**Background**

Water authorities and consultants need samples and readings from reservoirs, ponds and slow rivers without putting people afloat. They want a small autonomous survey boat that follows a programmed route, measures water quality and brings samples back. Two people take it to the site in an estate car and carry it down the bank.

**Goals**

- Run for 3 h at a survey speed of 1 m/s, or for 1.5 h at 2 m/s.
- Carry a payload of 15 kg, including three separate samples of at least 1.5 L each, drawn at least 0.25 m below the surface.
- Carry the customer's water-quality probe in its flow cell: 110 mm across, 470 mm long without its plug, 2.7 kg, 12 V.
- Show the operator the view ahead and to both sides, also at dusk. Detect obstacles ahead and image the bed on both sides.
- Stay in radio contact at 1 km over open water.

**Constraints**

- Transport size, aerials removed: 1,300 x 750 x 650 mm at most.
- Mass without samples: 40 kg at most. It is carried without samples, and each lifting point must bear 240 N.
- It must work in water 0.25 m deep, and stay afloat when swamped.
- Outdoor use in sun, rain and spray, to IP65.
- A damaged drive unit must be exchangeable at the waterside without tools.
- One press on the boat must cut propulsion.
- Volume: 100 boats a year.
- Cost: €15,000 a boat in parts and labour, without the probe. Tooling: €90,000 in all.
- The maker is a marine instrument workshop. It has no laminating staff, and assembles by hand in small batches.

**Design reasoning**

## What the brief asks of the boat

Two cases size the drive: 1 m/s for 3 h and 2 m/s for 1.5 h. I estimate the hull's drag at 2 m/s, without payload, at 57 to 75 N, so towing takes at most 75 x 2 = 150 W. With losses and electronics I budget 450 W at 2 m/s and 200 W at 1 m/s.

- **Energy:** a pack of 25.9 V and 40 Ah holds 1,036 Wh. That gives 1,036/200 = 5.2 h and 1,036/450 = 2.3 h. With 30 Ah the high end of the drag would leave only 1.4 h at 2 m/s; 40 Ah give 1.4 x 40/30 = 1.9 h. The pack's case of 196 x 150 x 135 mm takes up 4.0 L. Pouch cells of about 400 Wh/L need 1,036/400 = 2.6 L of that, and the rest is for walls and protection board.
- **Carrying:** 40 kg between two people is 196 N each; the bars are sized for 240 N.
- **Shallow water:** no fixed part may hang below the keels.

## One shell with two keels

| Choice | Options | Verdict |
|---|---|---|
| Hull | Two separate hulls | A sample box of 326 x 148 mm would lie off the centreline in one hull, or ride high on a bridge between them |
| | **One shell with a tunnel** | Box and battery sit at or near the centreline, low over the tunnel, and the boat stands on its keels ashore |
| Drive | One propeller and a rudder | The disc area of two 80 mm propellers needs one of 80 x √2 = 113 mm, too big under a counter 106 mm high |
| | **Two thrusters, steered by unequal thrust** | They fit, and no rudder is needed |
| Water intake | Hole in the hull | No deeper than the draft, about 0.16 m |
| | **Drop hose with strainer** | Hangs about 0.35 m down |
| Shells | Glass laminate | No staff for it |
| | Injection moulding | A mould for a 1.1 m hull could take all of the tooling money |
| | **Vacuum forming** | Cheap tools, fair piece price at 100 a year |

The hull is 1,150 mm long and 620 mm wide over its rub rail. The tunnel is 62 mm high. Two bulkheads make three bays: electrics and battery forward, the sample well amidships, pumps and speed controllers aft. The aft bulkhead keeps the wet aft bay apart; the middle bay drains forward. Blocks of closed-cell foam, 15.8 L in all, fill the sides.

## Thrusters that slide out by hand

Each thruster is a flooded brushless motor inside an 80 mm propeller, in a nozzle with 1.2 mm of tip gap. The nozzle's lowest point is 52 - 45.8 = 6.2 mm above the keels, and the weed guard under it is 1.2 mm above them.

- **Torque:** 0.5 N m rated at 3,600 rpm is 0.5 x 377 = 188 W per shaft. The pair gives 377 W for 150 W of towing, so 40% efficiency is enough. I estimate 84 N of thrust from the pair.
- **Current:** at 200 rpm/V the motor gives 9.55/200 = 0.048 N m/A. The peak of 1.0 N m takes 21 A, against a 30 A controller. Both take 42 A, against a 50 A fuse and contactor.
- **Torque path:** the magnet ring and the propeller both sit on the rotor hub, so the shaft carries no drive torque. Two M3 screws at 11 mm radius take 1.0/(2 x 0.011) = 45 N each.
- **Steering:** one thruster alone, 200 mm off the centreline, turns the boat with 42 x 0.2 = 8.4 N m.
- **Mounting:** a tongue 36 x 3 mm slides into a slot 36.8 x 3.4 mm, and a wing screw locks it. Held still, the unit may push with 68 N (estimate). If the tongue took the whole moment, it would see 68 x 52.5/54 = 66 MPa, well below the 193 MPa yield of 5052-H32.

## Taking three samples and one reading

A peristaltic pump draws through the strainer and feeds a manifold. Four pinch valves choose a bottle or the flush line, which runs through the probe's cell. Flushing before each fill clears the shared line.

The pump moves 1.2 L/min at 300 rpm, or 4 mL a turn. At the 1 bar limit that needs 100,000 x 0.000004/6.28 = 0.064 N m, plus tube squeeze, against 0.15 N m rated. A 2 L bottle fills in 1.7 min.

The probe lies in a stainless trough at 17° to the deck; upright it would break the height limit.

## Seeing and being heard

The camera is a bought pan-tilt unit.

- **Pan:** 150 g at 52 mm, brought to 60°/s in 0.1 s, needs 4 mN m plus seal drag; the motor gives 50 mN m.
- **Tilt:** a 9 g lens block 5 mm off its axis needs 0.4 mN m; the motor gives 3 mN m.

Two 3 W lamps stand beside it. A radar looks through the bow, and a side-scan transducer sits on each flank. The two tall aerials stand on the aft corners, 0.69 and 0.77 m above the deck, and screw off.

## Pieces, materials and processes

| Family | Material | Process | What it asks of the shape |
|---|---|---|---|
| Hull, deck, well, bow cover, pocket liners | ASA | Vacuum formed, routed, drilled | Draft of 3° in the well and 4° in the handle pockets; rounded corners |
| Bulkheads, runners | ASA | Laser cut | Flat; glue takes up the shells' scatter |
| Tray, shelf, brackets, hatch frames, aft cover | Aluminium 5052-H32 | Laser cut, bent where needed | One gauge per piece |
| Handle bars | Aluminium 6061-T6 | Sawn, tapped | Round bar |
| Thruster seats | Aluminium 6061-T6 | Milled | Slot open at its ends |
| Cradle, weed guards | Stainless 316 | Laser cut, bent; cradle welded | Plain plates and tubes |
| Bearing tubes, shafts, hubs | Stainless 316 | Turned | Round |
| Nozzles, stator bases, nose cones, propellers, control box | PBT-GF30 | Injection moulded | Draft of 0.6° to 1° on most walls |
| Lamp pods, lead clamps | PA12 | Printed | Little load, no tool |

I plan only six small moulds, for pieces whose shape earns them; whether the tooling limit allows them is still to be costed. The rest needs forming tools or none.

Battery, motor parts, controllers, pumps, valves, camera, radar, sonar, radios, aerials, bottles and sockets are bought.

## Leads and hoses

Power runs from battery to fuse block, contactor and speed controllers, then through deck sockets to the thrusters. The stop button lies in the contactor's coil circuit. Leads between the bow and aft bays lie in two ducts on the bulkheads' shoulders. Each of the control box's ten M12 sockets has its own coding or pole count, so their leads can't be swapped. Leads to the bow cover lie in loops, so the cover can be laid aside.

## Building and opening it

1. Fit seats, lock bosses, drains and transducers to the hull; glue in the aft bulkhead.
2. Wire the control box on its bulkhead at the bench and glue that in; add tray, shelf, foam and ducts.
3. Equip the deck, lay the well's bed and glue the deck on; push on the rub rail.
4. Lower the battery through the bow hatch; slide in the thrusters; fit aerials, samples and probe.

Five thumb screws open the bow. The aft cover snaps off by its tab, and the units on the aft shelf unscrew from above.

## Check against the brief

| Target | Verdict |
|---|---|
| 3 h at 1 m/s | 5.2 h by budget; to be tested |
| 1.5 h at 2 m/s | 2.3 h by budget, 1.9 to 2.5 h with the drag's spread; to be tested |
| 15 kg payload | To be tested afloat; full bottles may hold the boat below 2 m/s. Before release the buyer must say whether it has to reach that speed loaded too; if so, thrust and pack have to be worked out for the loaded drag |
| Three samples of 1.5 L | Met: three of 2 L |
| Drawn 0.25 m down | About 0.35 m at rest; to be tested under way, as the hose trails |
| Customer's probe | Met: trough and clamps fit its 110 mm, its 470 mm stay within the transport size, four 20 mm steel posts carry its 26 N, and a 12 V branch feeds it |
| View ahead and to the sides, dusk | Pan of 350° and lamps; range at dusk to be tested. The probe blocks part of the view aft |
| Obstacles, bed image | Fitted; to be tested |
| Radio at 1 km | To be tested |
| 1,300 x 750 x 650 mm | Met: below 1,220 x about 660 x about 560 mm, with lead loops, hoses and probe |
| 40 kg | To be tested by weighing: 34 kg specified, about 38 kg estimated with the full outfit |
| 240 N per lifting point | Bar met: 240 x 302/4/402 = 45 MPa at mid-span, against a yield of 276 MPa; glued and bolted ends to be tested |
| Water 0.25 m deep | Draft estimated at 0.13 to 0.16 m; to be tested. The strainer must be parked, and then draws only about 0.1 m down, short of the 0.25 m asked. This stays open: the buyer must say whether samples are needed in such shallows; if so, a smaller depth must be agreed, as 0.25 m down is the bed there |
| Afloat when swamped | Foam lifts about 13 kg net, against about 12 kg, which leaves only about 1 kg; to be tested. First the weight under water must be summed piece by piece, payload included, and the foam blocks enlarged if they fall short |
| IP65 | To be tested. The bow gasket is squeezed by 30% at its screws, but an estimated 22 to 25% between the two aft ones; if that stretch leaks, it needs another screw. ASA withstands sunlight, but the heat in the closed bow bay is still to be worked out |
| Drive exchange without tools | Met: wing screw and hand-tightened plug; a cord tie at the starboard plug must be undone first |
| One press cuts propulsion | Met: the latching button opens the 50 A contactor that feeds both drives, 42 A at most |
| 100 a year | Not shown: the processes suit small batches, but the hours per boat must be set against the workshop's capacity |
| €15,000 a boat, €90,000 tooling | Not costed. Formed shells, bent sheet and only six small moulds serve both; parts, labour and tools must be priced before release |

design.py (build123d, millimetres) builds the pieces and their assembly, and ends with product, the parts list, where each made piece names the folder of its shop programs. Its other words: bodies: what moves as one, the first standing still; joins: how the copies of a body hold; joints: a tree, each at 0 in the pose drawn; cables: drawn only; order: each copy with the way it comes from, and how far; show: about six seconds of the product at work; yearly: how many are made in a year; spec: the ratings, loads, sizes and flows of such a product; drives: what moves each axis; tools: tool points with their payload. Part 1 of 4:

FILE: design.py
import functools
import math

from build123d import *

# Portable water sampling boat. x runs aft, y to starboard, z up from the keels.

WALL, ROOT_R, GLUE, BOND, TAPE = 4, 3, 0.2, 0.1, 1  # foam tape holds the hatch frames and the battery tray
SEAM_Z, FLANGE = 210, 14
EDGE_BREAK = 0.3  # brushed onto the cut edges of sheet pieces that are too long to tumble
STERN_X, DECK_STERN_X, KEEL_STERN_X = 556, 507, 542
DECK_Z, DECK_SLOPE, DECK_STERN_Z, DECK_EDGE_Z = 303, 1.5, 290, 308
# Half plans (x, y) from behind the transom to the bow
SEAM = [(600, 278), (355, 290), (90, 291), (-177, 288), (-300, 269), (-396, 230), (-470, 167), (-521, 94), (-547, 42), (-556, 0)]
DECK_EDGE = [(600, 252), (340, 265), (90, 270), (-140, 263), (-246, 235), (-320, 198), (-378, 150), (-422, 88), (-441, 40), (-447, 0)]
KEEL_EDGE = [(600, 256), (355, 262), (110, 260), (-40, 246), (-120, 222), (-180, 184), (-225, 134), (-256, 78), (-270, 36), (-275, 0)]
COUNTER_Z, RAMP_X, COUNTER_X = 106, 190, 370  # the flat over the thrusters
TUNNEL_Z, TUNNEL_CROWN, TUNNEL_FOOT = 62, 75, 125  # between the twin hulls
CROWN_Z = TUNNEL_Z + WALL
RAIL_H, RAIL_OUT = 24, 19
PANEL_W, PANEL_H, PANEL_Z, PANEL_DEPTH = 310, 56, 253, 4  # sunk panel in the deck's transom
NAME_PLATE = (110, 40, 1)
BULKHEAD_T, BULKHEAD_X, BULKHEAD_GAP, SHOULDER_Y, SHOULDER_Z = 5, (5, 250), 1.5, 196, 200
LIMBER_Y, LIMBER_R = 185, 12  # the middle bay drains into the bow's keels
DUCT_X, DUCT_Y, DUCT, DUCT_T = (-15, 270), 235, (50, 18), 1.2  # cable trunking on the bulkheads' shoulders
# Closed-cell foam, 16 L in all, floats the swamped boat: from x, to x, and the section (y, z) to starboard
KEEL_FOAM = (14, 156, [(134, WALL), (236, WALL), (254, CROWN_Z), (86, CROWN_Z)])
SIDE_FOAM = (12, 248, [(188, CROWN_Z), (256, CROWN_Z), (278, 196), (188, 196)])
BOW_FOAM = (-190, BULKHEAD_X[0], [(142, CROWN_Z), (220, CROWN_Z), (272, 196), (142, 196)])
AFT_FOAM = (320, 525, [(170, 113), (256, 113), (270, 200), (170, 200)])
# Side-scan transducers on the outer flanks, under water: face, its middle, its tilt down, and the stem's x and z
SONAR_FACE, SONAR_AT, SONAR_TILT, SONAR_STEM = (200, 30), (65, 284, 48), 20, (-15, 52)
# The intake is a drop hose on the port flank (x, z). Its strainer is parked in a snap clip for carrying and for shallows;
# pulled off the clip, it hangs from the fairlead 0.35 m under the surface, and trails short of the thruster
STRAINER_AT, STRAINER_D, STRAINER_RAKE, FAIRLEAD_AT, FAIRLEAD_RAKE = (218, 50), 16, -60, (68, 104), 75
BILGE_OUTLET_X, BILGE_OUTLET_Z = (280, -238), 184  # aft and bow; both to starboard, away from the intake
KEEL_PLUG_AT = (-190, 14)  # the bow bay drains at the keels' fore ends, through the tunnel's flanks, where grounding can't reach the plugs

# ---- Deck openings and covers, measured on the deck's own plane
COVER_T, GASKET_T, GASKET_SET, FRAME_T = 3, 3, 2, 3
STOP_D, STOP_HOLE = 9, 8.6  # rings in the foam gaskets, on which the screws clamp
SEAL_T, SEAL_SET, WASHER_T = 1, 0.8, 1  # rubber under what stands on deck, and under screw heads
# The bow cover is a wedge: its top is raked, and turns down at a knee to run out on the deck ahead of the cradle
BOW_COVER = [(-403, 72), (-290, 182), (-190, 236), (-80, 156)]
RAKE_X, RAKE_ANGLE, COVER_DRAFT, COVER_GAP = -112, 3, 15, 0.8  # the deck's plinth rises from this x; the cover's edge stands just clear of the deck
KNEE_X, KNEE_ANGLE, KNEE_R, COVER_END = -107, 20, 45, -97
BOW_HATCH = [(-342, 80), (-288, 126), (-195, 126), (-168, 84), (-126, 84)]
BOW_FRAME_PLAN = [(-382, 20), (-352, 90), (-280, 169), (-258, 169), (-150, 128), (-113, 94)]
BOW_FRAME_T = 4  # it holds the deck up to the gasket between the screws
BOW_GASKET_T, BOW_GASKET_SET, GASKET_W, GASKET_LOBE = 4, 2.8, 5, 22  # a narrow band of soft sponge (ASTM D1056 2A1)
STIFFENER_T, STIFFENER_GAP, CAMERA_WINDOW_D, POD_WINDOW = 5, 2.5, 72, (74, 46)  # a plate under the cover, which lies in the hatch's mouth
COVER_TOP = BOW_GASKET_SET + COVER_T
THUMB_L, THUMB_SCREWS = 20, [(-364, 0), (-271, 151), (-271, -151), (-154, 107), (-154, -107)]
# The aft cover lies flush in the deck. Its pull tab lies in a rebate, and reaches over the stern's edge
AFT_X, AFT_COVER, AFT_T, AFT_GAP = 409, (160, 360, 25), 1.5, 1
TAB_X, TAB_Y, TAB_W = 512, -75, 86
AFT_LAP, AFT_LEDGE, AFT_GASKET_T, AFT_GASKET_W = 10, 12, 5, 6  # the frame reaches under the deck and under the cover
AFT_STUDS, STUD_HOLE, STUD_LOBE = [(AFT_X + x, y) for x in (-62, 62) for y in (-150, 0, 150)], 6, 9  # they snap into the frame
AFT_GASKET_SET = WALL + TAPE - AFT_T
REBATE_Z = DECK_Z - AFT_T - TAB_X * math.tan(math.radians(DECK_SLOPE))
WELL_X, WELL, WELL_T, WELL_DRAFT, WELL_FLANGE = 130, (224, 372, 22), 3, 3, 17
WELL_BED = (160, 110, 6)  # takes up the scatter of the formed shells
# The well's floor has no hole: a screened lance stands in the gutter to port of the sample box, and lifts out by hand
LANCE_X, LANCE_TURN, LANCE_CLIP_Z, LANCE_PORT_Y, LANCE_LEAD_Z = 140, 9, 190, -158, 220
GROMMET_WALL, THIN_LEAD_D = 3, 3
WELL_FLOOR = CROWN_Z + WELL_BED[2]
POCKET_X, POCKET_L, POCKET_Y, POCKET_H, POCKET_R, POCKET_DRAFT, LINER_T = 80, 300, 217, 72, 22, 4, 2.3
HANDLE_Y, HANDLE_DROP, HANDLE_D, GRIP_D = 259, 24, 16, 24
# Deck fittings: x, y and the thread of the neck. Each seals on its own O-ring
THRUSTER_SOCKET, ANTENNA_BASE = (472, 233, 16), (428, 236, 16)
STUB, BUTTON, SONDE_SOCKET, SERVICE_SOCKET = (355, 240, 12), (305, 240, 16), (368, -238, 12), (352, -202, 12)
VENT, GLAND, HOSE_UNION = (311, -237, 12), (274, -169, 12), (250, -215, 12)
INTAKE_UNION, INTAKE_WAY, HOSE_CLIP_X, HOSE_CLIP_Y = (276, 160, 12), 148, (70, 170), 194  # behind the sonde
CHARGE_AT, SWITCH_AT = (-205, 268), (462, 262)  # on the transom (y, z) and on the starboard side (x, z)
MAST_BACKING, MAST_BACKING_AT = (88, 54), (446, 221)
NAV_X, NAV_Z, NAV_BASE, NAV_LENS, NAV_SCREW, NAV_FLUTE = -310, 299, (132, 25, 4), (120, 17, 7), 51, 14
WHIP_H, MAST_H, FLAG_WAY = 768, 690, -45

# ---- Camera and lamps
CAMERA_X, CAMERA_R, BALL_R, BALL_Z, CAMERA_PAN, CAMERA_TILT = -274, 36, 52, 54, 18, 37
WINDOW_R, WINDOW_AT = 23, 39
POD_X, POD_Y, POD_L, POD_W, POD_T, LAMP_Z = -268, 90, 78, 50, 3, 39
# A pod stands on its skirt and four feet, and its floor squeezes a foam gasket by a third
POD_SKIRT, POD_FOOT_D, POD_FLOOR, POD_MOUTH = 1.4, 8, 6, (38, 30)
POD_SCREWS = [(POD_L / 2 + x, y) for x in (-27, 27) for y in (-13, 13)]
LAMP_L, LAMP_BACK_D, LAMP_FRONT_D, LAMP_NECK, LED_D, LED_L, LAMP_SEAL = 56, 36, 44, 16, 38, 12, 2

# ---- Sonde and cradle
SONDE_END, SONDE_SLOPE, SONDE_R, SONDE_L, CELL_L = (296, 88), 17, 55, 408, 262
CLAMP_AT, CELL_PORT = (250, 312), 205
FOOT_X, FOOT, FOOT_HOLES = (-72, 278), (42, 204, 3), (11, 90)
POST_D, POST_T, POST_Y = 20, 1.5, 36
TROUGH_T, TROUGH_V, TROUGH_HALF, TROUGH_R, TROUGH_SPAN = 2, 35, 49, 20, (-12, 404)  # under the sonde
END_STOP_T, END_STOP_HALF, END_STOP_TOP = 3, 40, -22  # below the cell's barb

# ---- Thrusters: z runs aft from the nozzle's lip, y points up
THRUSTER_X, THRUSTER_Y, THRUSTER_Z = 462, 200, 52
PROP_R, TIP_GAP, PROP_PITCH, BLADES, HUB_R = 40, 1.2, 90, 3, 23
BLADE_Z, BLADE_SPAN, BLADE_CORNER, BLADE_FILLET, BLADE_ROOT, BLADE_TIP, BLADE_EDGE = 29, 66, 6, 2, 3.4, 2.4, 1.3  # span in degrees; thickness along the axis
HUB_WAIST, DRAFT, WALL_DRAFT, SHELL_T = 20, 1, 0.6, 2.4  # the propeller's mould parts at the waist; drafts and wall of the mouldings
NOZZLE_R, NOZZLE_L, NOZZLE_DRAFT, LIP_R, VANE_Z, TAIL_Z, PAD_Y, PAD_Z, PAD_PITCH = 45.8, 56, 1, 1.5, 47, 87, 51, 32.5, 19
PAD_HOLES = [(a * PAD_PITCH / 2, PAD_Z + b * PAD_PITCH / 2) for a in (-1, 1) for b in (-1, 1)]
ARMS, ARM_R, ARM_SCREW_Z, ARM_T, ARM_FOOT, BASE_T = (45, 135, 225, 315), 43, 8, 4.2, (4.5, 9), 3
BASE_Z, TUBE_END, TUBE_SEAT, TUBE_BORE, TUBE_COLLAR = -6, 31, 13, 7, (4, 9, 17)
STATOR_D, STATOR_BORE, CAN_D, CAN_BORE, CAN_Z = 32, 11, 40, 33, (11.5, 36)
SHAFT_D, SHAFT_Z, ROTOR_FACE, COLLAR_Z, END_PLAY = 5, (-16, 41), 32, -10, 0.2
PROP_SCREW, FLUSH_D, CONE_SCREW, CONE_TIP = 11, 4, 16, -44
# The lead's jacket and its three splices are potted in a socket of the stator base, ahead of an arm; the windings' tails lie slack behind them
LEAD_D, CORE_D, CORES_AT, CORE_WAY_D, SOCKET_W, SOCKET_SPAN, POTTING = 9, 2.2, 15.5, 8, 15, (8.5, 38), (11, 15)
SPLICE_L, CORE_Y = 5, (-2.8, 0, 2.8)
BRACKET_T, BRACKET_W, BRACKET_TOP, TONGUE_W, TONGUE_X = 3, 92, 160, 36, 390
LOCK_Z, SADDLE_Y, SADDLE_Z = 140, 31, 132
SADDLE, SADDLE_SCREW, SADDLE_BITE = (27, 14, 8), 8.5, 1  # the lead clamp: two ribs press the jacket onto the bracket
SEAT_X, SEAT, SEAT_HOLES, SEAT_LEAD = 413, (50, 76, 15), (15, 28), (2.2, 30, 14)  # the lead-in: depth, angle, half length
GUARD_T, GUARD_W, GUARD_LIFT = 3, 102, 1.2
DRAIN_AT = (238, 178)

# ---- Inside
BATTERY_X, BATTERY, TRAY_T, STRAP_X, STRAP_W, PAD_X = -228, (196, 150, 135), 2, 55, 25, 82
LEDGE, LEDGE_Y, LEDGE_Z = (80, 50), 104, (180, 130)  # beside the battery: the fuses to port, the bow's bilge pump to starboard
RADAR_Z, RADAR_HOLES, UPRIGHT_LIP = 268, (-30, 30), 14  # the whole face looks over the rub rail; two lips stiffen its upright
# The dry bow bay holds the electrics, on the fore bulkhead (y, z)
JUNCTION_AT, JUNCTION_LUG, SONAR_BOX_AT, SONAR_BOX_LUG, CONTACTOR_AT, BOX_AT = (70, 258), 48, (-62, 258), 61, (-165, 244), (0, 160)
LUG_T, LUG_W, BOW_SENSOR_X, BOW_PICKUP_AT = 3, 12, -60, (-90, 146)
# The satellite receiver lies face up under the bare deck, on a bracket that is its ground plane, to starboard, away from the contactor
GNSS_AT, GNSS_BRACKET, GNSS_OUT, GNSS_HOLE, GNSS_LUGS = (165, 279), (66, 60, 38), 37, 22, (18, 29)
# The wet aft bay holds the sampler and the potted speed controllers, with all their screws under the hatch
SHELF_Z, SHELF_T, SHELF_END, SHELF_W, SHELF_FOOT, SHELF_BOLTS, SHELF_BOLT_Z = 150, 2, 522, 330, (505, 110), (-140, -50, 50, 140), 168
TUBE_Z, FILL_Z, FILL_Y, VALVE_X, FLUSH_Y = 233, 241, (-16, 16, 48), 376, -48  # the tubes' heights in the valves and in the well
WELL_PORT_Y, FILL_BEND_X = (16, 48, 80), 202  # the filling tubes enter the well under the sonde, and turn to their bottles
MANIFOLD_AT, MANIFOLD, MANIFOLD_BORE_Z, MANIFOLD_HOLES, BARB_THREAD = (424, 0), (30, 148, 35), 12, [(-9.5, -32), (9.5, 32)], 16
TUBE_D, HOSE_D, TUBE_WALL = 8, 9.6, 1.6
PUMP_AT, BILGE_PUMP_AT, ESC_AT, SUMP_X, PICKUP_Y, AFT_SENSOR_Y = (382, 114), (380, -134), (461, 51), 276, -198, -230
BOX, BOX_T, DAMPER_H, DAMPERS, LID, LID_T, LID_SEAL = (104, 222, 52), 3, 16, (36, 129), (122, 226), 2, 1.4
LID_Z = BOX[2] + LID_SEAL
LID_SCREWS, COLUMN_D = [(x, y) for x in (-56, 56) for y in (-99, -33, 33, 99)], 9
# M12 sockets to IEC 61076-2 with angled plugs, in two staggered rows. Each has a coding or pole count of its own, so that no plug fits another's socket
PORT_CODES = {"contactor": "S-coded, 3 poles 12 A", "supply": "T-coded, 4 poles 12 A", "throttles": "A-coded, 5 poles 4 A", "sonde": "B-coded, 5 poles 4 A", "network": "D-coded, 4 poles 4 A",
              "bow": "A-coded, 12 poles 1.5 A", "button": "C-coded, 3 poles 4 A", "sampler": "A-coded, 17 poles 1.5 A", "pump": "L-coded, 4 poles 12 A", "valves": "A-coded, 8 poles 2 A"}
AERIALS = ("mast", "whip", "stub")
PORT_ROWS, AERIAL_ROW, PORT_Y, PORT_PITCH, PLUG_H, PLUG_TAIL, AERIAL_H = (-6, 22), -34, -95, 28, 30, 28, 26
LID_PORTS = {name: (PORT_ROWS[k % 2], PORT_Y + k * PORT_PITCH / 2) for k, name in enumerate(PORT_CODES)}
LID_PORTS |= {name: (AERIAL_ROW, PORT_Y + (k + 1.5) * PORT_PITCH) for k, name in enumerate(AERIALS)}
SINK, SINK_BASE, FINS, FIN_T, FIN_PITCH = (96, 56, 26), 5, 7, 2, 9  # the computer is screwed to it through the lid, on thermal paste; the fins stand upright
BOSS_Z, BOARD_T, BOARD_EDGE = 12, 1.6, 4.5
POWER_BOARD, POWER_Y, CONTROL_BOARD, CONTROL_Y, COMPUTER, COMPUTER_Y = (92, 52), -79, (92, 96), -2, (86, 54, 13), 77
POWER_PLUGS = {"supply": (-40, 0), "control": (-10, 19.5), "bow": (10, 19.5), "computer": (36, 13.5)}
CONTROL_PLUGS = {"power": (-22, -42), "contactor": (-39, -26), "valves": (-39, -6), "lights": (-39, 15.5), "button": (-39, 29), "pump": (-20, 41), "sampler": (1.5, 41),
                 "sonde": (20, -41), "throttles": (39, -22), "bilge": (39, 29), "computer": (20, 41)}
BOX_DRAIN_X, BOX_DRAIN_D, RUNNER, RUNNER_X = 60, 8, (20, 300, 5), 40  # the sample box drains by holes between the bottles, and stands on two runners

# ---- Sample box. The bottles' wide caps stand in holes of its flat lid
SAMPLE_BOX, SAMPLE_BOX_AT, BOTTLE, BOTTLE_PITCH = (148, 326, 172), (120, 10), (144, 106, 142), 107  # a bottle holds 2 L
CAP_D, CAP_H, CAP_VENT_D, NECK_D, NECK_H = 88, 34, 32, 78, 10

DECK = Pos(0, 0, DECK_Z) * Rot(0, DECK_SLOPE, 0)
RAKE = Pos(RAKE_X, 0) * Rot(0, RAKE_ANGLE, 0) * Pos(-RAKE_X, 0)
PLINTH, LEVEL = DECK * RAKE, RAKE.inverse()  # the second is the deck's plane, as seen from the plinth
COVER = PLINTH * Pos(0, 0, COVER_TOP)
FLIP = Rot(180, 0, 0)
SIDES = (-1, 1)  # port, starboard
UP = (Align.CENTER, Align.CENTER, Align.MIN)
DOWN = (Align.CENTER, Align.CENTER, Align.MAX)
SONDE = DECK * Plane((SONDE_END[0], 0, SONDE_END[1]), (0, -1, 0), Vector(-1, 0, 0).rotate(Axis.Y, SONDE_SLOPE)).location
FOOT_BORES = [(a * FOOT_HOLES[0], b * FOOT_HOLES[1], 5) for a in SIDES for b in SIDES]
FOOT_SCREWS = [[(foot + x, y) for x, y, _ in FOOT_BORES] for foot in FOOT_X]
SEAT_SCREWS = [(a * SEAT_HOLES[0], b * SEAT_HOLES[1]) for a in SIDES for b in SIDES]
CAMERA_SCREWS = [(CAMERA_X + 26 * math.cos(math.radians(a)), 26 * math.sin(math.radians(a))) for a in (0, 120, 240)]
PITCH = {3: 0.5, 4: 0.7, 5: 0.8, 6: 1.0, 8: 1.25}
CLINCH_HOLE = {4: 5.4, 5: 6.4}


def tan(degrees):
    return math.tan(math.radians(degrees))


def cos(degrees):
    return math.cos(math.radians(degrees))


def both(half):
    return half + [(x, -y) for x, y in reversed(half) if y]


def facing(point, normal, x_dir=None):
    return Plane(point, x_dir=x_dir, z_dir=normal).location


def turned(*outline):
    """A solid of revolution about z from (radius, z) corners."""
    with BuildPart() as part:
        with BuildSketch(Plane.XZ):
            Polygon(*outline, align=None)
        revolve(axis=Axis.Z)
    return part.part


def stack(z, *steps, bore=0):
    """Cylinders (diameter, length) on top of each other from z."""
    outline = [(bore / 2, z)]
    for d, length in steps:
        outline += [(d / 2, z), (d / 2, z + length)]
        z += length
    return turned(*outline, (bore / 2, z))


def bore(place, d, depth, above=0):
    """The room of a hole that goes down from place."""
    return place * Solid.make_cylinder(d / 2, depth + above, Plane.XY.offset(-depth))


def tapped(place, size, depth):
    """The room of a blind thread, with the tap drill's run-out."""
    return place * stack(-depth - 3 * PITCH[size], (size - PITCH[size], 3 * PITCH[size]), (size, depth))


def tube_end(z, tube=TUBE_D):
    """The spigot for a tube, inside the nut that clamps the tube on it."""
    return [stack(z, (tube - 2 * TUBE_WALL + 0.4, 11)), stack(z, (tube + 3.5, 10), bore=tube)]


def strip(corners, thickness, radius):
    """The edge of a bent sheet, from the corners of its middle line."""
    with BuildSketch() as edge:
        with BuildLine():
            FilletPolyline(*corners, radius=radius + thickness / 2)
        trace(line_width=thickness)
    return edge.sketch


# ================= Hull and deck =================
SPOTS = [k / 48 for k in range(49)]


def plan(half, z):
    """The fair curve through a half plan and its mirror image."""
    steps = [math.dist(a, b) for a, b in zip(both(SEAM), both(SEAM)[1:])]
    return Edge.make_spline([Vector(x, y, z) for x, y in both(half)], parameters=[sum(steps[:k]) / sum(steps) for k in range(len(steps) + 1)]).geom_adaptor()


def closed(points):
    return Wire([Edge.make_spline(points, parameters=SPOTS), Edge.make_line(points[-1], points[0])])


def flank(low, z0, high, z1, inset, start, end):
    """The body between two plans, from height start to end, inset square to its skin."""
    a, b, wires = plan(low, z0), plan(high, z1), []
    for z in (start, end):
        f, points = (z - z0) / (z1 - z0), []
        for u in SPOTS:
            p, q = Vector(a.Value(u)), Vector(b.Value(u))
            way = (Vector(a.DN(u, 1)) * (1 - f) + Vector(b.DN(u, 1)) * f).normalized()
            out = Vector(way.Y, -way.X, 0)
            points.append(p * (1 - f) + q * f - out * inset * math.hypot(1, (q - p).dot(out) / (z1 - z0)))
        wires.append(closed(points))
    return Solid.make_loft(wires, ruled=True)


def transom(y, z):
    """A place on the transom, below or above the seam, looking aft."""
    x0, z0 = (KEEL_STERN_X, 0) if z < SEAM_Z else (DECK_STERN_X, DECK_STERN_Z)
    lean = (STERN_X - x0) / (SEAM_Z - z0)
    return facing((x0 + lean * (z - z0), y, z), (1, 0, -lean), (0, 1, 0))


def creases(solid, low, high):
    """The sharp edges between two heights."""
    beside = {}
    for face in solid.faces():
        for edge in face.edges():
            beside.setdefault(edge, []).append(face)
    return [e for e, f in beside.items() if len(f) == 2 and low < (p := e.position_at(0.5)).Z < high and f[0].normal_at(p).dot(f[1].normal_at(p)) < 0.995]


@functools.cache
def rim(out):
    """The seam's outline, grown by out."""
    side = plan(SEAM, 0)
    ways = [Vector(side.DN(u, 1)).normalized() for u in SPOTS]
    with BuildSketch() as outline:
        add(Face(closed([Vector(side.Value(u)) + Vector(w.Y, -w.X, 0) * out for u, w in zip(SPOTS, ways)])))
        split(bisect_by=Plane.YZ.offset(STERN_X + out), keep=Keep.BOTTOM)
        fillet(outline.vertices().group_by(Axis.X)[-1], 14 + out)
    return outline.sketch


@functools.cache
def hull_form(inset):
    """The twin hull as a solid: its skin at inset 0, its inside at the wall's thickness."""
    top, ramp = SEAM_Z + 5, math.degrees(math.atan2(COUNTER_Z, COUNTER_X - RAMP_X))
    lean = math.degrees(math.atan2(TUNNEL_FOOT - TUNNEL_CROWN, TUNNEL_Z))
    shift, crown = inset * tan(ramp / 2), TUNNEL_CROWN + inset * tan(45 - lean / 2)
    foot = crown + (TUNNEL_Z + inset + 20) * tan(lean)
    with BuildPart() as form:
        add(flank(KEEL_EDGE, 0, SEAM, SEAM_Z, inset, inset, top))
        split(bisect_by=Plane(transom(0, 0)).offset(-inset), keep=Keep.BOTTOM)
        with BuildSketch(Plane.XZ):
            Polygon((RAMP_X - shift - 20 / tan(ramp), inset - 20), (700, inset - 20), (700, COUNTER_Z + inset), (COUNTER_X - shift, COUNTER_Z + inset), align=None)
        extrude(amount=400, both=True, mode=Mode.SUBTRACT)
        for x, radius in ((RAMP_X, 120 - inset), (COUNTER_X, 30 + inset)):
            fillet([e for e in form.edges() if abs(e.center().Y) < 1 and abs(e.center().X - x) < 5], radius)
        fillet([e for e in creases(form.part, COUNTER_Z + 20, SEAM_Z) if e.center().X > KEEL_STERN_X - 10], 24 - inset)
        fillet(creases(form.part, -1, SEAM_Z), 16 - inset)
        with BuildSketch(Plane.YZ) as tunnel:
            Polygon((-foot, -20), (foot, -20), (crown, TUNNEL_Z + inset), (-crown, TUNNEL_Z + inset), align=None)
            fillet(tunnel.vertices().group_by(Axis.Y)[-1], 25 + inset)
        extrude(amount=600, both=True, mode=Mode.SUBTRACT)
        fillet(creases(form.part, -1, SEAM_Z), 12 - inset)
    return form.part


@functools.cache
def hull_side(x, z, side):
    """A place on the hull's flank, looking out, with x level."""
    point, normal = hull_form(0).find_intersection_points(Axis((x, side * 400, z), (0, -side, 0)))[0]
    return facing(point, normal, Vector(0, 0, 1).cross(normal))


def on_ramp(x, y):
    """A place inside the ramp that rises to the counter, looking up."""
    rise = COUNTER_Z / (COUNTER_X - RAMP_X)
    return facing((x, y, (x - RAMP_X) * rise + WALL * math.hypot(1, rise)), (-rise, 0, 1), (0, 1, 0))


def on_tunnel(x, z, side):
    """A place on the tunnel's flank, looking out."""
    lean = (TUNNEL_FOOT - TUNNEL_CROWN) / TUNNEL_Z
    return facing((x, side * (TUNNEL_FOOT - lean * z), z), (0, -side, -lean), (1, 0, 0))


def hull_holes():
    """Place, looking out of the hull, and diameter of each hole."""
    holes = [(Pos(SEAT_X + x, s * THRUSTER_Y + y, COUNTER_Z) * FLIP, 5.5) for s in SIDES for x, y in SEAT_SCREWS]
    holes += [(transom(s * y, z), d) for s in SIDES for (y, z), d in (((THRUSTER_Y, LOCK_Z), 14), (DRAIN_AT, 12.2))]
    holes += [(on_tunnel(*KEEL_PLUG_AT, s), 12.2) for s in SIDES] + [(hull_side(x, BILGE_OUTLET_Z, 1), 12.2) for x in BILGE_OUTLET_X]
    return holes + [(hull_side(*SONAR_STEM, s), 16.2) for s in SIDES]


def on_table(form, table, inset):
    """A form that rises from a plane, and runs into it with a radius."""
    with BuildPart() as shape:
        add(form)
        with BuildSketch(table):
            Rectangle(1300, 700)
        extrude(amount=-10 - inset)
        top = max((f for f in shape.faces() if f.inner_wires()), key=lambda f: f.area)
        fillet(top.inner_wires()[0].edges(), ROOT_R + inset)
    return shape.part


def hull_plug(inset):
    return on_table(hull_form(inset), -Plane.XY.offset(SEAM_Z - WALL + inset), inset)


@functools.cache
def make_hull():
    with BuildPart() as hull:
        with BuildSketch(Plane.XY.offset(SEAM_Z)):
            add(rim(FLANGE))
        extrude(amount=-SEAM_Z - 1)
        add(hull_plug(0), mode=Mode.INTERSECT)
        add(hull_plug(WALL), mode=Mode.SUBTRACT)
        add([bore(place, d, WALL + 2, 2) for place, d in hull_holes()], mode=Mode.SUBTRACT)
    return hull.part


def pocket(inset, height=POCKET_H + 30):
    """The room of a handle pocket, grown by inset."""
    grow = inset / cos(POCKET_DRAFT) - inset * tan(POCKET_DRAFT)
    with BuildPart() as room:
        with BuildSketch(Plane.XY.offset(-POCKET_H - inset)):
            with Locations((0, POCKET_Y + 75)):
                RectangleRounded(POCKET_L + 2 * grow, 150 + 2 * grow, POCKET_R + grow)
        extrude(amount=height, taper=-POCKET_DRAFT)
        fillet(room.faces().sort_by(Axis.Z)[0].edges(), 10 + inset)
    return room.part


POCKETS = [DECK * Pos(POCKET_X, 0) * Rot(0, 0, turn) for turn in (180, 0)]
HANDLE_HALF = POCKET_L / 2 + (POCKET_H - HANDLE_DROP) * tan(POCKET_DRAFT) - LINER_T / cos(POCKET_DRAFT)
HANDLE_ENDS = [Pos(s * HANDLE_HALF, HANDLE_Y, -HANDLE_DROP) * Rot(0, s * (90 + POCKET_DRAFT), 0) for s in SIDES]


def cover_plan(inset=0):
    with BuildSketch() as outline:
        Polygon(*both(BOW_COVER)[::-1], align=None)
        fillet(outline.vertices(), 55)
        if inset:
            offset(amount=-inset)
    return outline.sketch


def bow_hatch():
    with BuildSketch() as outline:
        Polygon(*both(BOW_HATCH)[::-1], align=None)
        fillet(outline.vertices(), 12)
    return outline.sketch


def aft_plan(grow=0):
    with BuildSketch() as outline:
        with Locations((AFT_X, 0)):
            RectangleRounded(AFT_COVER[0] + 2 * grow, AFT_COVER[1] + 2 * grow, AFT_COVER[2] + grow)
    return outline.sketch


def well_plan(grow=0):
    with BuildSketch() as outline:
        with Locations((WELL_X, 0)):
            RectangleRounded(WELL[0] + 2 * grow, WELL[1] + 2 * grow, WELL[2] + grow)
    return outline.sketch


def mound(inset, foot, top, radius, knee=0):
    """The bow cover's drafted shape, inset from its plan at the deck. Its roof lies top above the raked plane; with a knee's radius it turns down aft."""
    reach = 60
    with BuildPart() as shape:
        with BuildSketch(Plane.XY.offset(foot)):
            add(cover_plan(inset / cos(COVER_DRAFT) + foot * tan(COVER_DRAFT)))
        extrude(amount=30 - foot, taper=COVER_DRAFT)
        if knee:
            x = KNEE_X + (top - COVER_TOP) * tan(KNEE_ANGLE / 2)
            with BuildSketch(Plane(RAKE * Plane.XZ.location)) as roof:
                Polygon((-450, top), (-450, -reach), (x + reach, -reach), (x + reach, top - reach * tan(KNEE_ANGLE)), (x, top), align=None)
                fillet(roof.vertices().sort_by_distance((x, top))[0], knee)
            extrude(amount=300, both=True, mode=Mode.INTERSECT)
        else:
            split(bisect_by=Plane(RAKE).offset(top), keep=Keep.BOTTOM)
        fillet(creases(shape.part, foot + 1, 30), radius)
    return shape.part


@functools.cache
def deck_form(inset, ease):
    """The deck as a solid: its skin at inset 0, its inside at the wall's thickness. The forming tool's corners are eased."""
    foot, slope = SEAM_Z - 5, 55
    with BuildPart() as form:
        add(flank(SEAM, SEAM_Z, DECK_EDGE, DECK_EDGE_Z, inset, foot, DECK_EDGE_Z + 14))
        split(bisect_by=Plane(transom(0, PANEL_Z)).offset(-inset), keep=Keep.BOTTOM)
        split(bisect_by=Plane(DECK).offset(-inset), keep=Keep.BOTTOM)
        fillet([e for e in creases(form.part, SEAM_Z + 20, DECK_STERN_Z - 20) if e.center().X > DECK_STERN_X], 16 - inset)
        fillet(creases(form.part, SEAM_Z, 400), 10 - inset + ease / 2)
        add([place * pocket(inset) for place in POCKETS], mode=Mode.SUBTRACT)
        fillet(creases(form.part, SEAM_Z, 400), 8 - inset + ease / 2)
        grow = inset * tan(45 - slope / 2) - PANEL_DEPTH * tan(slope)
        with BuildSketch(Plane(transom(0, PANEL_Z)).offset(-PANEL_DEPTH - inset)):
            RectangleRounded(PANEL_W + 2 * grow, PANEL_H + 2 * grow, 12 + grow)
        extrude(amount=PANEL_DEPTH + 0.5, taper=-slope, mode=Mode.SUBTRACT)
        fillet(max((f for f in form.faces().filter_by(Plane(transom(0, PANEL_Z))) if not f.inner_wires()), key=lambda f: f.area).edges(), 2 * ROOT_R + inset)
        fillet(creases(form.part, SEAM_Z, 400), 10 - inset + 2 * ease)
        add(DECK * mound(COVER_T + 2 + inset, -20, -inset, 6.5 - inset + ease))
    return form.part


def deck_side(x, z, side):
    """A place on the deck's sloping side, looking out, with x level."""
    point, normal = deck_form(0, 0).find_intersection_points(Axis((x, side * 400, z), (0, -side, 0)))[0]
    return facing(point, normal, Vector(0, 0, 1).cross(normal))


def on_deck(fitting, side=1):
    return DECK * Pos(fitting[0], side * fitting[1])


DECK_FITTINGS = [(on_deck(f, s), f[2]) for f in (THRUSTER_SOCKET, ANTENNA_BASE) for s in SIDES]
DECK_FITTINGS += [(on_deck(f), f[2]) for f in (STUB, BUTTON, SONDE_SOCKET, SERVICE_SOCKET, VENT, GLAND, HOSE_UNION, INTAKE_UNION)]
CHARGE = transom(*CHARGE_AT)


def deck_holes():
    """Place, looking out of the deck, and diameter of each hole."""
    holes = [(place, d + 0.2) for place, d in DECK_FITTINGS] + [(CHARGE, 16.2), (deck_side(*SWITCH_AT, 1), 12.2)]
    holes += [(PLINTH * Pos(x, y), 6) for x, y in THUMB_SCREWS] + [(DECK * Pos(x, y), 5) for foot in FOOT_SCREWS for x, y in foot]
    holes += [(p * end * Pos(0, 0, LINER_T) * FLIP, 6.6) for p in POCKETS for end in HANDLE_ENDS]
    return holes + [(deck_side(NAV_X, NAV_Z, s), 6) for s in SIDES]


def deck_openings():
    """The hatches and the well's mouth, as seen from above."""
    return [bow_hatch(), well_plan(), aft_plan(AFT_GAP)]


def deck_plug(inset, ease=0):
    return on_table(deck_form(inset, ease), Plane.XY.offset(SEAM_Z + WALL - inset), inset)


@functools.cache
def make_deck():
    openings = deck_openings()
    with BuildPart() as deck:
        with BuildSketch(Plane.XY.offset(SEAM_Z)):
            add(rim(FLANGE))
        extrude(amount=SEAM_Z)
        add(deck_plug(0), mode=Mode.INTERSECT)
        add(deck_plug(WALL), mode=Mode.SUBTRACT)
        with BuildSketch(Plane.XY.offset(DECK_STERN_Z - 10)):
            add(openings)
        extrude(amount=60, mode=Mode.SUBTRACT)
        with Locations((TAB_X, TAB_Y, REBATE_Z)):
            Box(60, TAB_W + 2 * AFT_GAP, WALL, align=UP, mode=Mode.SUBTRACT)
        add([bore(place, d, WALL + 1.5, 1.5) for place, d in deck_holes()], mode=Mode.SUBTRACT)
    return deck.part


def make_rub_rail():
    with BuildPart() as rail:
        with BuildSketch():
            add(rim(RAIL_OUT))
        extrude(amount=RAIL_H / 2, both=True)
        fillet(rail.edges().group_by(Axis.Z)[0] + rail.edges().group_by(Axis.Z)[-1], 9)
        for out, half in ((2, RAIL_H), (FLANGE, WALL)):
            with BuildSketch():
                add(rim(out))
            extrude(amount=half, both=True, mode=Mode.SUBTRACT)
    return rail.part


def well_form(grow):
    """The well's room, grown by grow."""
    depth = DECK_Z - WALL - WELL_X * tan(DECK_SLOPE) - WELL_FLOOR - WELL_T + grow
    with BuildPart() as room:
        with BuildSketch(Plane.XY.offset(WELL_FLOOR + WELL_T - grow)):
            add(well_plan(grow - depth * tan(WELL_DRAFT)))
        extrude(amount=depth + 3.5, taper=-WELL_DRAFT)
        fillet(room.faces().sort_by(Axis.Z)[0].edges(), 8 + grow)
    return room.part


def well_inset(z):
    return (DECK_Z - WALL - WELL_X * tan(DECK_SLOPE) - z) * tan(WELL_DRAFT)


def well_port(y, z):
    """A place on the inside of the well's aft wall, looking forward."""
    return facing((WELL_X + WELL[0] / 2 - well_inset(z), y, z), (-1, 0, tan(WELL_DRAFT)))


def well_side(x, z):
    """A place on the inside of the well's port wall, looking inboard, with y up."""
    return facing((x, well_inset(z) - WELL[1] / 2, z), (0, 1, tan(WELL_DRAFT)), (-1, 0, 0))


# What leaves the well (y, z, diameter) runs in one length, above the waterline, straight through the aft bulkhead: the closed middle bay holds no joint
WELL_WAYS = [(y, FILL_Z, TUBE_D) for y in (*WELL_PORT_Y, LANCE_PORT_Y)] + [(LANCE_PORT_Y, LANCE_LEAD_Z, THIN_LEAD_D)]


def well_holes():
    """Place, looking into the well, and diameter of each hole."""
    return [(well_port(y, z), d + 2 * GROMMET_WALL) for y, z, d in WELL_WAYS]


def well_plug(inset):
    return on_table(well_form(WELL_T - inset), -Plane(DECK).offset(inset - WALL - WELL_T), inset)


@functools.cache
def make_well():
    with BuildPart() as well:
        with BuildSketch():
            add(well_plan(WELL_FLANGE))
        extrude(amount=DECK_Z)
        add(well_plug(0), mode=Mode.INTERSECT)
        add(well_plug(WELL_T), mode=Mode.SUBTRACT)
        add([bore(place, d, WELL_T + 1, 1) for place, d in well_holes()], mode=Mode.SUBTRACT)
    return well.part


def make_well_bed():
    with BuildPart() as bed:
        with BuildSketch():
            RectangleRounded(*WELL_BED[:2], 30)
        extrude(amount=WELL_BED[2])
    return bed.part


LANCE_ELBOW = Pos(0, 0, FILL_Z - WELL_FLOOR - WELL_T) * Rot(0, 90, 0)


def make_well_lance():
    """It stands on its tip. The dip pipe reaches to the bottom of the screen, and the elbow ends in a quick coupling."""
    head, r = LANCE_ELBOW.position.Z, STRAINER_D / 2
    with BuildPart() as lance:
        add(turned((0, 0), (1, 0), (r, 4), (r, head + 8), (5, head + 10), (5, head + 16), (r, head + 18), (r, head + 21), (0, head + 21)))
        add(LANCE_ELBOW * stack(0, (9, 12), (13, 20), (5.2, 10)))
        add([stack(5, (STRAINER_D - 2, 2), (4.8, head - 4)), stack(7, (STRAINER_D - 2, 38), bore=7), LANCE_ELBOW * stack(0, (3.6, 43))], mode=Mode.SUBTRACT)
        with Locations((0, 0, 25)), PolarLocations(r, 12):
            Box(4, 0.8, 39, mode=Mode.SUBTRACT)
    return lance.part


def bulkhead(x, section_x, holes):
    """The hull's section, carried up to the well's flange. It stands on the hull's floor, and glue fills the gap to the flanks. In the flat, x is the boat's y."""
    top = DECK_Z - WALL - WELL_T - (x + BULKHEAD_T) * tan(DECK_SLOPE) - 1
    cut = Plane.YZ.offset(section_x)
    shape = Pos(0, 0.1 - BULKHEAD_GAP) * cut.to_local_coords(section(hull_form(WALL + BULKHEAD_GAP), cut, mode=Mode.PRIVATE).face())
    with BuildPart() as plate:
        with BuildSketch() as outline:
            add(Face(shape.outer_wire()) if shape.normal_at().Z > 0 else -Face(shape.outer_wire()))
            split(bisect_by=Plane.XZ.offset(-SHOULDER_Z))
            with Locations((0, SHOULDER_Z)):
                Rectangle(2 * SHOULDER_Y, top - SHOULDER_Z, align=(Align.CENTER, Align.MIN))
            fillet([v for v in outline.vertices() if abs(abs(v.X) - SHOULDER_Y) < 0.1 and v.Y > SHOULDER_Z - 1], 12)
            for y, z, d in holes:
                with Locations((y, z)):
                    Circle(d / 2, mode=Mode.SUBTRACT)
        extrude(amount=BULKHEAD_T)
    return plate.part


def on_bulkhead(y, z):
    return facing((BULKHEAD_X[0], y, z), (-1, 0, 0), (0, 1, 0))


def pair(x, y=0):
    return [(-x, -y), (x, y)]


JUNCTION, SONAR_BOX = on_bulkhead(*JUNCTION_AT), on_bulkhead(*SONAR_BOX_AT)
CONTACTOR, BOX_BASE = (on_bulkhead(*at) * Rot(0, 0, -90) for at in (CONTACTOR_AT, BOX_AT))  # their x points up
CONTACTOR_HOLES = pair(27)
BULKHEAD_UNITS = [(JUNCTION, pair(JUNCTION_LUG)), (SONAR_BOX, pair(SONAR_BOX_LUG)), (CONTACTOR, CONTACTOR_HOLES), (on_bulkhead(GNSS_AT[0], GNSS_AT[1] - GNSS_LUGS[1]), pair(GNSS_LUGS[0]))]
BULKHEAD_SCREWS = [p * Pos(x, y) for p, holes in BULKHEAD_UNITS for x, y in holes]
DAMPER_PLACES = [BOX_BASE * Pos(a * DAMPERS[0], b * DAMPERS[1]) for a in SIDES for b in SIDES]
BULKHEAD_INSERTS = BULKHEAD_SCREWS + DAMPER_PLACES


def make_fore_bulkhead():
    limbers = [(s * LIMBER_Y, WALL, 2 * LIMBER_R) for s in SIDES]
    return bulkhead(BULKHEAD_X[0], BULKHEAD_X[0], [(p.position.Y, p.position.Z, 5) for p in BULKHEAD_INSERTS] + limbers)


def make_aft_bulkhead():
    """Watertight up to its shoulders."""
    tubes = [(y, z, d + 2 * GROMMET_WALL) for y, z, d in WELL_WAYS]
    return bulkhead(BULKHEAD_X[1], BULKHEAD_X[1] + BULKHEAD_T, tubes + [(y, SHELF_BOLT_Z, 4.5) for y in SHELF_BOLTS])


def make_cable_duct():
    with BuildPart() as duct:
        with BuildSketch(Plane.YZ):
            RectangleRounded(*DUCT, 2)
            offset(amount=-DUCT_T, mode=Mode.SUBTRACT)
        extrude(amount=DUCT_X[1] - DUCT_X[0])
    return duct.part


def foam_block(start, end, outline):
    with BuildPart() as block:
        with BuildSketch(Plane.YZ):
            Polygon(*outline, align=None)
        extrude(amount=(end - start) / 2, both=True)
    return block.part


def foam_places(start, end, _):
    return [Pos((start + end) / 2, 0) * Rot(0, 0, turn) for turn in (180, 0)]


def make_buoyancy_block():
    return foam_block(*KEEL_FOAM)


def make_side_buoyancy_block():
    return foam_block(*SIDE_FOAM)


def make_bow_buoyancy_block():
    return foam_block(*BOW_FOAM)


def make_aft_buoyancy_block():
    return foam_block(*AFT_FOAM)


def make_name_plate():
    with BuildPart() as plate:
        with BuildSketch():
            RectangleRounded(*NAME_PLATE[:2], 4)
        extrude(amount=NAME_PLATE[2])
    return plate.part


# ================= Covers and handles =================
CAMERA_HOLES = [(x, y, 3.4) for x, y in CAMERA_SCREWS] + [(CAMERA_X, 0, 8)]
POD_HOLES = [(x, y, 3.4) for x, y in POD_SCREWS] + [(POD_L / 2, 0, 12.2)]
THUMB_HOLES = [(x, y, 5.5) for x, y in THUMB_SCREWS]
COVER_HOLES = THUMB_HOLES + CAMERA_HOLES
COVER_HOLES += [(POD_X + x, s * POD_Y + y, d) for s in SIDES for x, y, d in POD_HOLES]


def pierced(outline, opening, holes, thickness):
    """A flat piece with an opening and round holes (x, y, diameter)."""
    with BuildPart() as plate:
        with BuildSketch():
            add(outline)
            if opening:
                add(opening, mode=Mode.SUBTRACT)
            for x, y, d in holes:
                with Locations((x, y)):
                    Circle(d / 2, mode=Mode.SUBTRACT)
        extrude(amount=thickness)
    return plate.part


def cover_form(inset):
    return LEVEL * mound(inset, -36, COVER_TOP - inset, 3 + COVER_T - inset, KNEE_R - inset)


def make_bow_cover():
    with BuildPart() as cover:
        add(cover_form(0))
        add(cover_form(COVER_T), mode=Mode.SUBTRACT)
        split(bisect_by=Plane(LEVEL).offset(COVER_GAP))
        split(bisect_by=Plane.YZ.offset(COVER_END), keep=Keep.BOTTOM)
        add([bore(Pos(x, y, COVER_TOP), d, COVER_T + 1, 1) for x, y, d in COVER_HOLES], mode=Mode.SUBTRACT)
    return cover.part


def make_cover_stiffener(thickness=STIFFENER_T):
    hatch = bow_hatch()
    with BuildSketch() as outline:
        offset(hatch, -STIFFENER_GAP)
    with BuildSketch() as windows:  # for the screws and leads of camera and lamps
        with Locations((CAMERA_X, 0)):
            Circle(CAMERA_WINDOW_D / 2)
        with Locations(*[(POD_X + POD_L / 2, s * POD_Y) for s in SIDES]):
            RectangleRounded(*POD_WINDOW, 10)
    return pierced(outline.sketch, windows.sketch, [], thickness)


def make_stiffener_tape():
    return make_cover_stiffener(TAPE)


def make_bow_gasket():
    hatch = bow_hatch()
    with BuildSketch() as outline:
        offset(hatch, GASKET_W)
        with Locations(*THUMB_SCREWS):
            Circle(GASKET_LOBE)
    return pierced(outline.sketch, hatch, [(x, y, STOP_HOLE) for x, y in THUMB_SCREWS], BOW_GASKET_T)


def bow_frame_plan():
    with BuildSketch() as outline:
        Polygon(*both(BOW_FRAME_PLAN)[::-1], align=None)
        fillet(outline.vertices(), 15)
    return outline.sketch


def make_bow_frame_tape():
    return pierced(bow_frame_plan(), bow_hatch(), [(x, y, STOP_HOLE) for x, y in THUMB_SCREWS], TAPE)


def make_bow_hatch_frame():
    return pierced(bow_frame_plan(), bow_hatch(), [(x, y, CLINCH_HOLE[5]) for x, y in THUMB_SCREWS], BOW_FRAME_T)


def make_gasket_stop():
    return stack(0, (STOP_D, BOW_GASKET_SET), bore=5.5)


def make_aft_cover(deburred=True):
    edge = AFT_X + AFT_COVER[0] / 2
    with BuildPart() as cover:
        with BuildSketch() as outline:
            add(aft_plan())
            with Locations((AFT_X, TAB_Y)):
                RectangleRounded(2 * (TAB_X - AFT_X), TAB_W, 6)
            split(bisect_by=Plane.YZ.offset(AFT_X - AFT_COVER[0] / 2))
            fillet([v for v in outline.vertices() if abs(v.X - edge) < 0.1 and abs(v.Y - TAB_Y) < TAB_W / 2 + 0.1], 2)
        extrude(amount=AFT_T)
        if deburred:
            chamfer(cover.edges().filter_by(Axis.Z, reverse=True), EDGE_BREAK)
    return cover.part


def make_aft_gasket():
    return pierced(aft_plan(-0.5), aft_plan(-0.5 - AFT_GASKET_W), [], AFT_GASKET_T)


def make_snap_stud():
    """Its collar stops the cover on the frame, and its four legs spring out behind the frame."""
    shank, barb, catch = STUD_HOLE / 2 - 0.15, STUD_HOLE / 2 + 0.35, AFT_GASKET_SET + FRAME_T - 0.1
    with BuildPart() as stud:
        add(turned((1.8, 1), (shank, 1), (shank, catch), (barb, catch + 0.4), (barb, catch + 0.9), (shank - 0.3, catch + 4), (1.8, catch + 4)))
        with PolarLocations(0, 2, angular_range=180):
            Box(2 * STUD_HOLE, 1.4, catch + 4, align=UP, mode=Mode.SUBTRACT)
        add(turned((0, 0), (7, 0), (7, AFT_GASKET_SET), (5, AFT_GASKET_SET), (5, 1), (0, 1)))
    return stud.part


def aft_frame_plan():
    """With a tongue under the cradle's aft foot."""
    start = WELL_X + WELL[0] / 2 + WELL_FLANGE + 1
    with BuildSketch() as outline:
        add(aft_plan(AFT_GAP + AFT_LAP))
        with Locations((start, 0)):
            RectangleRounded(AFT_X - start, FOOT[1] + 8, 8, align=(Align.MIN, Align.CENTER))
        with Locations((FOOT_X[1] + 19, 0)):
            RectangleRounded(30, 140, 10, mode=Mode.SUBTRACT)
    return outline.sketch


def make_aft_hatch_frame():
    with BuildSketch() as hatch:
        add(aft_plan(-AFT_LEDGE))
        for x, y in AFT_STUDS:
            with Locations((x + math.copysign(STUD_LOBE, x - AFT_X), y)):
                SlotCenterToCenter(2 * STUD_LOBE, 2 * STUD_LOBE, mode=Mode.SUBTRACT)
    return pierced(aft_frame_plan(), hatch.sketch, [(x, y, STUD_HOLE) for x, y in AFT_STUDS] + [(x, y, CLINCH_HOLE[4]) for x, y in FOOT_SCREWS[1]], FRAME_T)


def make_aft_frame_tape():
    return pierced(aft_frame_plan(), aft_plan(AFT_GAP), [(x, y, CLINCH_HOLE[4]) for x, y in FOOT_SCREWS[1]], TAPE)


LINER_TOP, LINER_EDGE = -7, (268, 286)  # its rim below the deck; its outer edge at the rim and at the floor
LINER_GAP = 0.5  # of glue at its walls; it stands on the pocket's floor

LINER_LIP = (272, 6)  # from this y, and at this angle, its lip stands clear of the deck's formed edge


def liner_form(inset, height=POCKET_H + 30):
    lip = Plane(Pos(0, LINER_LIP[0], inset - POCKET_H) * Rot(LINER_LIP[1], 0, 0))
    return Pos(0, 0, GLUE - LINER_GAP) * pocket(-inset, height).solid().split(lip, Keep.TOP)


@functools.cache
def make_pocket_liner():
    with BuildPart() as liner:
        add(liner_form(LINER_GAP))
        add(liner_form(LINER_T, POCKET_H + 40), mode=Mode.SUBTRACT)
        with BuildSketch(Plane.YZ):
            Polygon((0, LINER_TOP), (0, -POCKET_H), (0, -POCKET_H - 1), (LINER_EDGE[1], -POCKET_H - 1), (LINER_EDGE[1], -POCKET_H + 10), (LINER_EDGE[0], LINER_TOP), align=None)
        extrude(amount=POCKET_L, both=True, mode=Mode.INTERSECT)
        add([bore(end * FLIP, 6.6, LINER_T + 1, 1) for end in HANDLE_ENDS], mode=Mode.SUBTRACT)
    return liner.part


HANDLE = Pos(0, HANDLE_Y, -HANDLE_DROP)


def make_handle_bar():
    with BuildPart() as bar:
        Cylinder(HANDLE_D / 2, 2 * HANDLE_HALF + 4, rotation=(0, 90, 0))
        for end in HANDLE_ENDS:
            split(bisect_by=Plane(HANDLE.inverse() * end), keep=Keep.BOTTOM)
            add(tapped(HANDLE.inverse() * end, 6, 14), mode=Mode.SUBTRACT)
    return bar.part


def make_handle_grip():
    with BuildPart() as grip:
        Cylinder(GRIP_D / 2, 2 * HANDLE_HALF - 3, rotation=(0, 90, 0))
        fillet(grip.edges().filter_by(GeomType.CIRCLE), 4)
        Cylinder(HANDLE_D / 2, 2 * HANDLE_HALF, rotation=(0, 90, 0), mode=Mode.SUBTRACT)
    return grip.part


def make_handle_backing():
    with BuildPart() as plate:
        with BuildSketch():
            with Locations((0, -5)):  # inboard, clear of the deck's side
                RectangleRounded(26, 22, 5)
            Circle(3.3, mode=Mode.SUBTRACT)
        extrude(amount=FRAME_T)
    return plate.part


# ================= Thrusters =================
def arm_place(angle, radius):
    return Rot(0, 0, angle) * Pos(radius, 0, ARM_SCREW_Z) * Rot(0, 90, 0)


def pad_place(x, z):
    return Pos(x, PAD_Y, z) * Rot(-90, 0, 0)


def tail_cone(inset):
    with BuildPart() as cone:
        with BuildSketch(Plane.XZ):
            with BuildLine():
                foot, tip = (HUB_R - inset, VANE_Z), (3 - inset / 2, TAIL_Z - inset)
                Spline(foot, (16 - 0.9 * inset, VANE_Z + 24 - 0.45 * inset), tip, tangents=((-0.04, 1), (-1, 0.7)))
                Polyline(tip, (0, tip[1]), (0, VANE_Z), foot)
            make_face()
        revolve(axis=Axis.Z)
    return cone.part


def arm_foot(width, length):
    """The foot of a stator arm, and its drafted pocket in the nozzle."""
    with BuildPart() as foot:
        with BuildSketch(Plane.XY.offset(ARM_SCREW_Z + 7)):
            with Locations((ARM_R, 0)):
                Rectangle(ARM_FOOT[0], width, align=(Align.MAX, Align.CENTER))
        extrude(amount=-length, taper=-WALL_DRAFT)
    return foot.part


def nozzle_skin(z):
    return NOZZLE_R - (z - LIP_R) * tan(NOZZLE_DRAFT)


def make_nozzle(drilled=True):
    throat = PROP_R + TIP_GAP
    with BuildPart() as nozzle:
        with BuildSketch(Plane.XZ):
            with BuildLine():
                Spline((NOZZLE_R - LIP_R, 0), (throat + 1.2, 5), (throat + 0.4, 15), tangents=((-1, 0), (-0.012, 1)))
                Polyline((throat + 0.4, 15), (throat, VANE_Z), (throat + 1.2, NOZZLE_L), (nozzle_skin(NOZZLE_L), NOZZLE_L), (NOZZLE_R, LIP_R))
                RadiusArc((NOZZLE_R, LIP_R), (NOZZLE_R - LIP_R, 0), LIP_R)
            make_face()
        revolve(axis=Axis.Z)
        add(tail_cone(0))
        with BuildSketch(Plane.XY.offset(VANE_Z)):
            with PolarLocations((HUB_R + throat) / 2, len(ARMS), ARMS[0]):
                Rectangle(throat - HUB_R + 4.5, 2.6)
        extrude(amount=7, taper=2)
        add(tail_cone(3), mode=Mode.SUBTRACT)
        with BuildSketch(Plane.XZ.offset(1 - PAD_Y)):  # ribs that tie the four bosses
            with Locations((0, PAD_Z)):
                Rectangle(PAD_PITCH + 2.2, PAD_PITCH + 2.2)
                Rectangle(PAD_PITCH - 2.2, PAD_PITCH - 2.2, mode=Mode.SUBTRACT)
        extrude(amount=PAD_Y - throat - 1.8, taper=-1)
        add([pad_place(x, z) * turned((0, 0), (4, 0), (4.15, -9), (0, -9)) for x, z in PAD_HOLES])
        add([bore(pad_place(x, z), 4, 6.5) for x, z in PAD_HOLES], mode=Mode.SUBTRACT)
        add([Rot(0, 0, angle) * arm_foot(ARM_FOOT[1] + 0.8, 16) for angle in ARMS], mode=Mode.SUBTRACT)
        if drilled:
            add([bore(arm_place(angle, NOZZLE_R), 3.2, 5) for angle in ARMS], mode=Mode.SUBTRACT)
    return nozzle.part


LEAD_SOCKET = Pos(SOCKET_SPAN[1], 0, BASE_Z - SOCKET_W / 2) * Rot(0, 90, 0)  # at its mouth, looking out


def drafted(d, start, end, grows=False):
    """A round boss or core pin along z, d across at start, which tapers to its end."""
    return turned((0, start), (d / 2, start), (d / 2 + (1 if grows else -1) * abs(end - start) * tan(DRAFT), end), (0, end))


def lead_socket(grow=0):
    """A round-bottomed housing under the base's plate, drafted on all sides."""
    r, (start, end) = SOCKET_W / 2 + grow, SOCKET_SPAN
    side = r / cos(DRAFT) + SOCKET_W / 2 * tan(DRAFT)
    with BuildPart() as socket:
        with BuildSketch(Plane.YZ.offset(end + 1)) as profile:
            Polygon((-side, BASE_Z), (0, BASE_Z - side / tan(DRAFT)), (side, BASE_Z), align=None)
            fillet(profile.vertices().sort_by(Axis.Y)[0], r)
        extrude(amount=start - end - 2, dir=(1, 0, 0))
        for x, inward in ((start, 1), (end, -1)):
            split(bisect_by=Plane((x, 0, BASE_Z), z_dir=(inward, 0, tan(DRAFT))))
    return socket.part


def socket_bore():
    """The potting's room, and behind it the room for the windings' tails."""
    with BuildPart() as room:
        add(drafted(POTTING[0], -POTTING[1], 0, grows=True))
        add(drafted(POTTING[0] - 1, -POTTING[1], CORES_AT - CORE_WAY_D / 2 - 0.7 - SOCKET_SPAN[1]))
    return room.part


def stator_arm():
    """A round nose ahead of the parting, and a tail that sweeps aft to the foot."""
    with BuildPart() as arm:
        for radius, tail in ((HUB_R - 1.5, TUBE_COLLAR[0]), (ARM_R - ARM_FOOT[0] + 1, ARM_SCREW_Z + 6.5)):
            half = ARM_T / 2 - (tail - 4 - BASE_Z) * tan(WALL_DRAFT)
            with BuildSketch(Plane.YZ.offset(radius)):
                with BuildLine():
                    Polyline((ARM_T / 2, BASE_Z), (half, tail - 4), (0.6, tail), (-0.6, tail), (-half, tail - 4), (-ARM_T / 2, BASE_Z))
                    ThreePointArc((-ARM_T / 2, BASE_Z), (0, BASE_Z - ARM_T / 2 + 0.2), (ARM_T / 2, BASE_Z))
                make_face()
        loft()
        add(arm_foot(ARM_FOOT[1], ARM_SCREW_Z + 7 - BASE_Z))
    return arm.part


def make_stator_base(drilled=True):
    """A cup with a boss for the bearing tube and ribs to three of its arms; the lead's socket lies under the fourth."""
    floor, turns = BASE_Z + BASE_T, [Rot(0, 0, a - ARMS[0]) for a in ARMS]
    screws = [Pos(0, s * CONE_SCREW) for s in SIDES]
    with BuildPart() as base:
        add(drafted(2 * HUB_R, BASE_Z, TUBE_COLLAR[0] + 2.5))
        add(drafted(2 * (HUB_R - SHELL_T), TUBE_COLLAR[0] + 2.5, floor), mode=Mode.SUBTRACT)
        add(drafted(TUBE_SEAT + 5.6, floor, TUBE_COLLAR[0]))
        fillet([e for e in base.edges() if abs(e.center().Z - floor) < 0.01], 1.2)
        add([p * drafted(6.4, floor, floor + 5) for p in screws])
        with BuildSketch(Plane.XY.offset(floor)):
            with PolarLocations(15, 3, 90, 270):
                Rectangle(13.6, 2)
        extrude(amount=4, taper=DRAFT)
        add([turn * stator_arm() for turn in turns])
        add(drafted(2 * HUB_R + 0.8, BASE_Z, BASE_Z - ARM_T, grows=True), mode=Mode.SUBTRACT)  # room for the nose cone
        with Locations((SOCKET_SPAN[1], 0, BASE_Z)):  # and for the lead
            Box(6, SOCKET_W, ARM_T, align=DOWN, mode=Mode.SUBTRACT)
        add(lead_socket())
        add([p * drafted(2.4, BASE_Z, floor + 5) for p in screws], mode=Mode.SUBTRACT)
        add([LEAD_SOCKET * socket_bore(), Pos(CORES_AT, 0) * drafted(CORE_WAY_D, floor, BASE_Z - SOCKET_W / 2)], mode=Mode.SUBTRACT)
        add(drafted(TUBE_SEAT - 0.4, TUBE_COLLAR[0], BASE_Z), mode=Mode.SUBTRACT)
        if drilled:
            Cylinder(TUBE_SEAT / 2, 30, mode=Mode.SUBTRACT)
            add([bore(turn * arm_place(0, ARM_R), 2.3, 7.5, 1) for turn in turns], mode=Mode.SUBTRACT)
    return base.part


def make_lead_potting():
    with BuildPart() as potting:
        add(drafted(POTTING[0], -POTTING[1], 0, grows=True))
        add([bore(Pos(), LEAD_D, POTTING[1] - SPLICE_L), *(bore(Pos(0, y), CORE_D, POTTING[1]) for y in CORE_Y)], mode=Mode.SUBTRACT)
    return potting.part


def cone_form(inset):
    with BuildPart() as form:
        with BuildSketch(Plane.XZ):
            with BuildLine():
                foot, tip = (HUB_R - inset, BASE_Z), (0, CONE_TIP + inset)
                Spline(foot, (17 - 0.88 * inset, BASE_Z - 23 + 0.47 * inset), tip, tangents=((-0.04, -1), (-1, 0)))
                Polyline(tip, (0, BASE_Z), foot)
            make_face()
        revolve(axis=Axis.Z)
    return form.part


def cone_slots(grow=0):
    """The two screws lie in slots that are open outward."""
    with BuildPart() as slots:
        with BuildSketch(Plane.XY.offset(BASE_Z - (0 if grow else BASE_T))):
            with Locations(*pair(0, CONE_SCREW + 6)):
                SlotCenterToCenter(12, 6.4 + 2 * grow, rotation=90)
        extrude(amount=CONE_TIP, taper=-DRAFT)
    return slots.part


def make_nose_cone():
    with BuildPart() as room:
        add(cone_form(SHELL_T))
        add(cone_slots(SHELL_T), mode=Mode.SUBTRACT)
    with BuildPart() as cone:
        add(cone_form(0))
        add(room.part, mode=Mode.SUBTRACT)
        fillet(creases(cone.part, CONE_TIP, BASE_Z - BASE_T), 0.8)
        add([cone_slots(), lead_socket(0.4)], mode=Mode.SUBTRACT)
        fillet([e for e in creases(cone.part, BASE_Z - BASE_T - 0.01, BASE_Z - BASE_T + 0.01) if abs(e.center().Y) < HUB_R - 2], 0.4)
        add([bore(Pos(x, y, BASE_Z), 3.2, BASE_T) for x, y in pair(0, CONE_SCREW)], mode=Mode.SUBTRACT)
    return cone.part
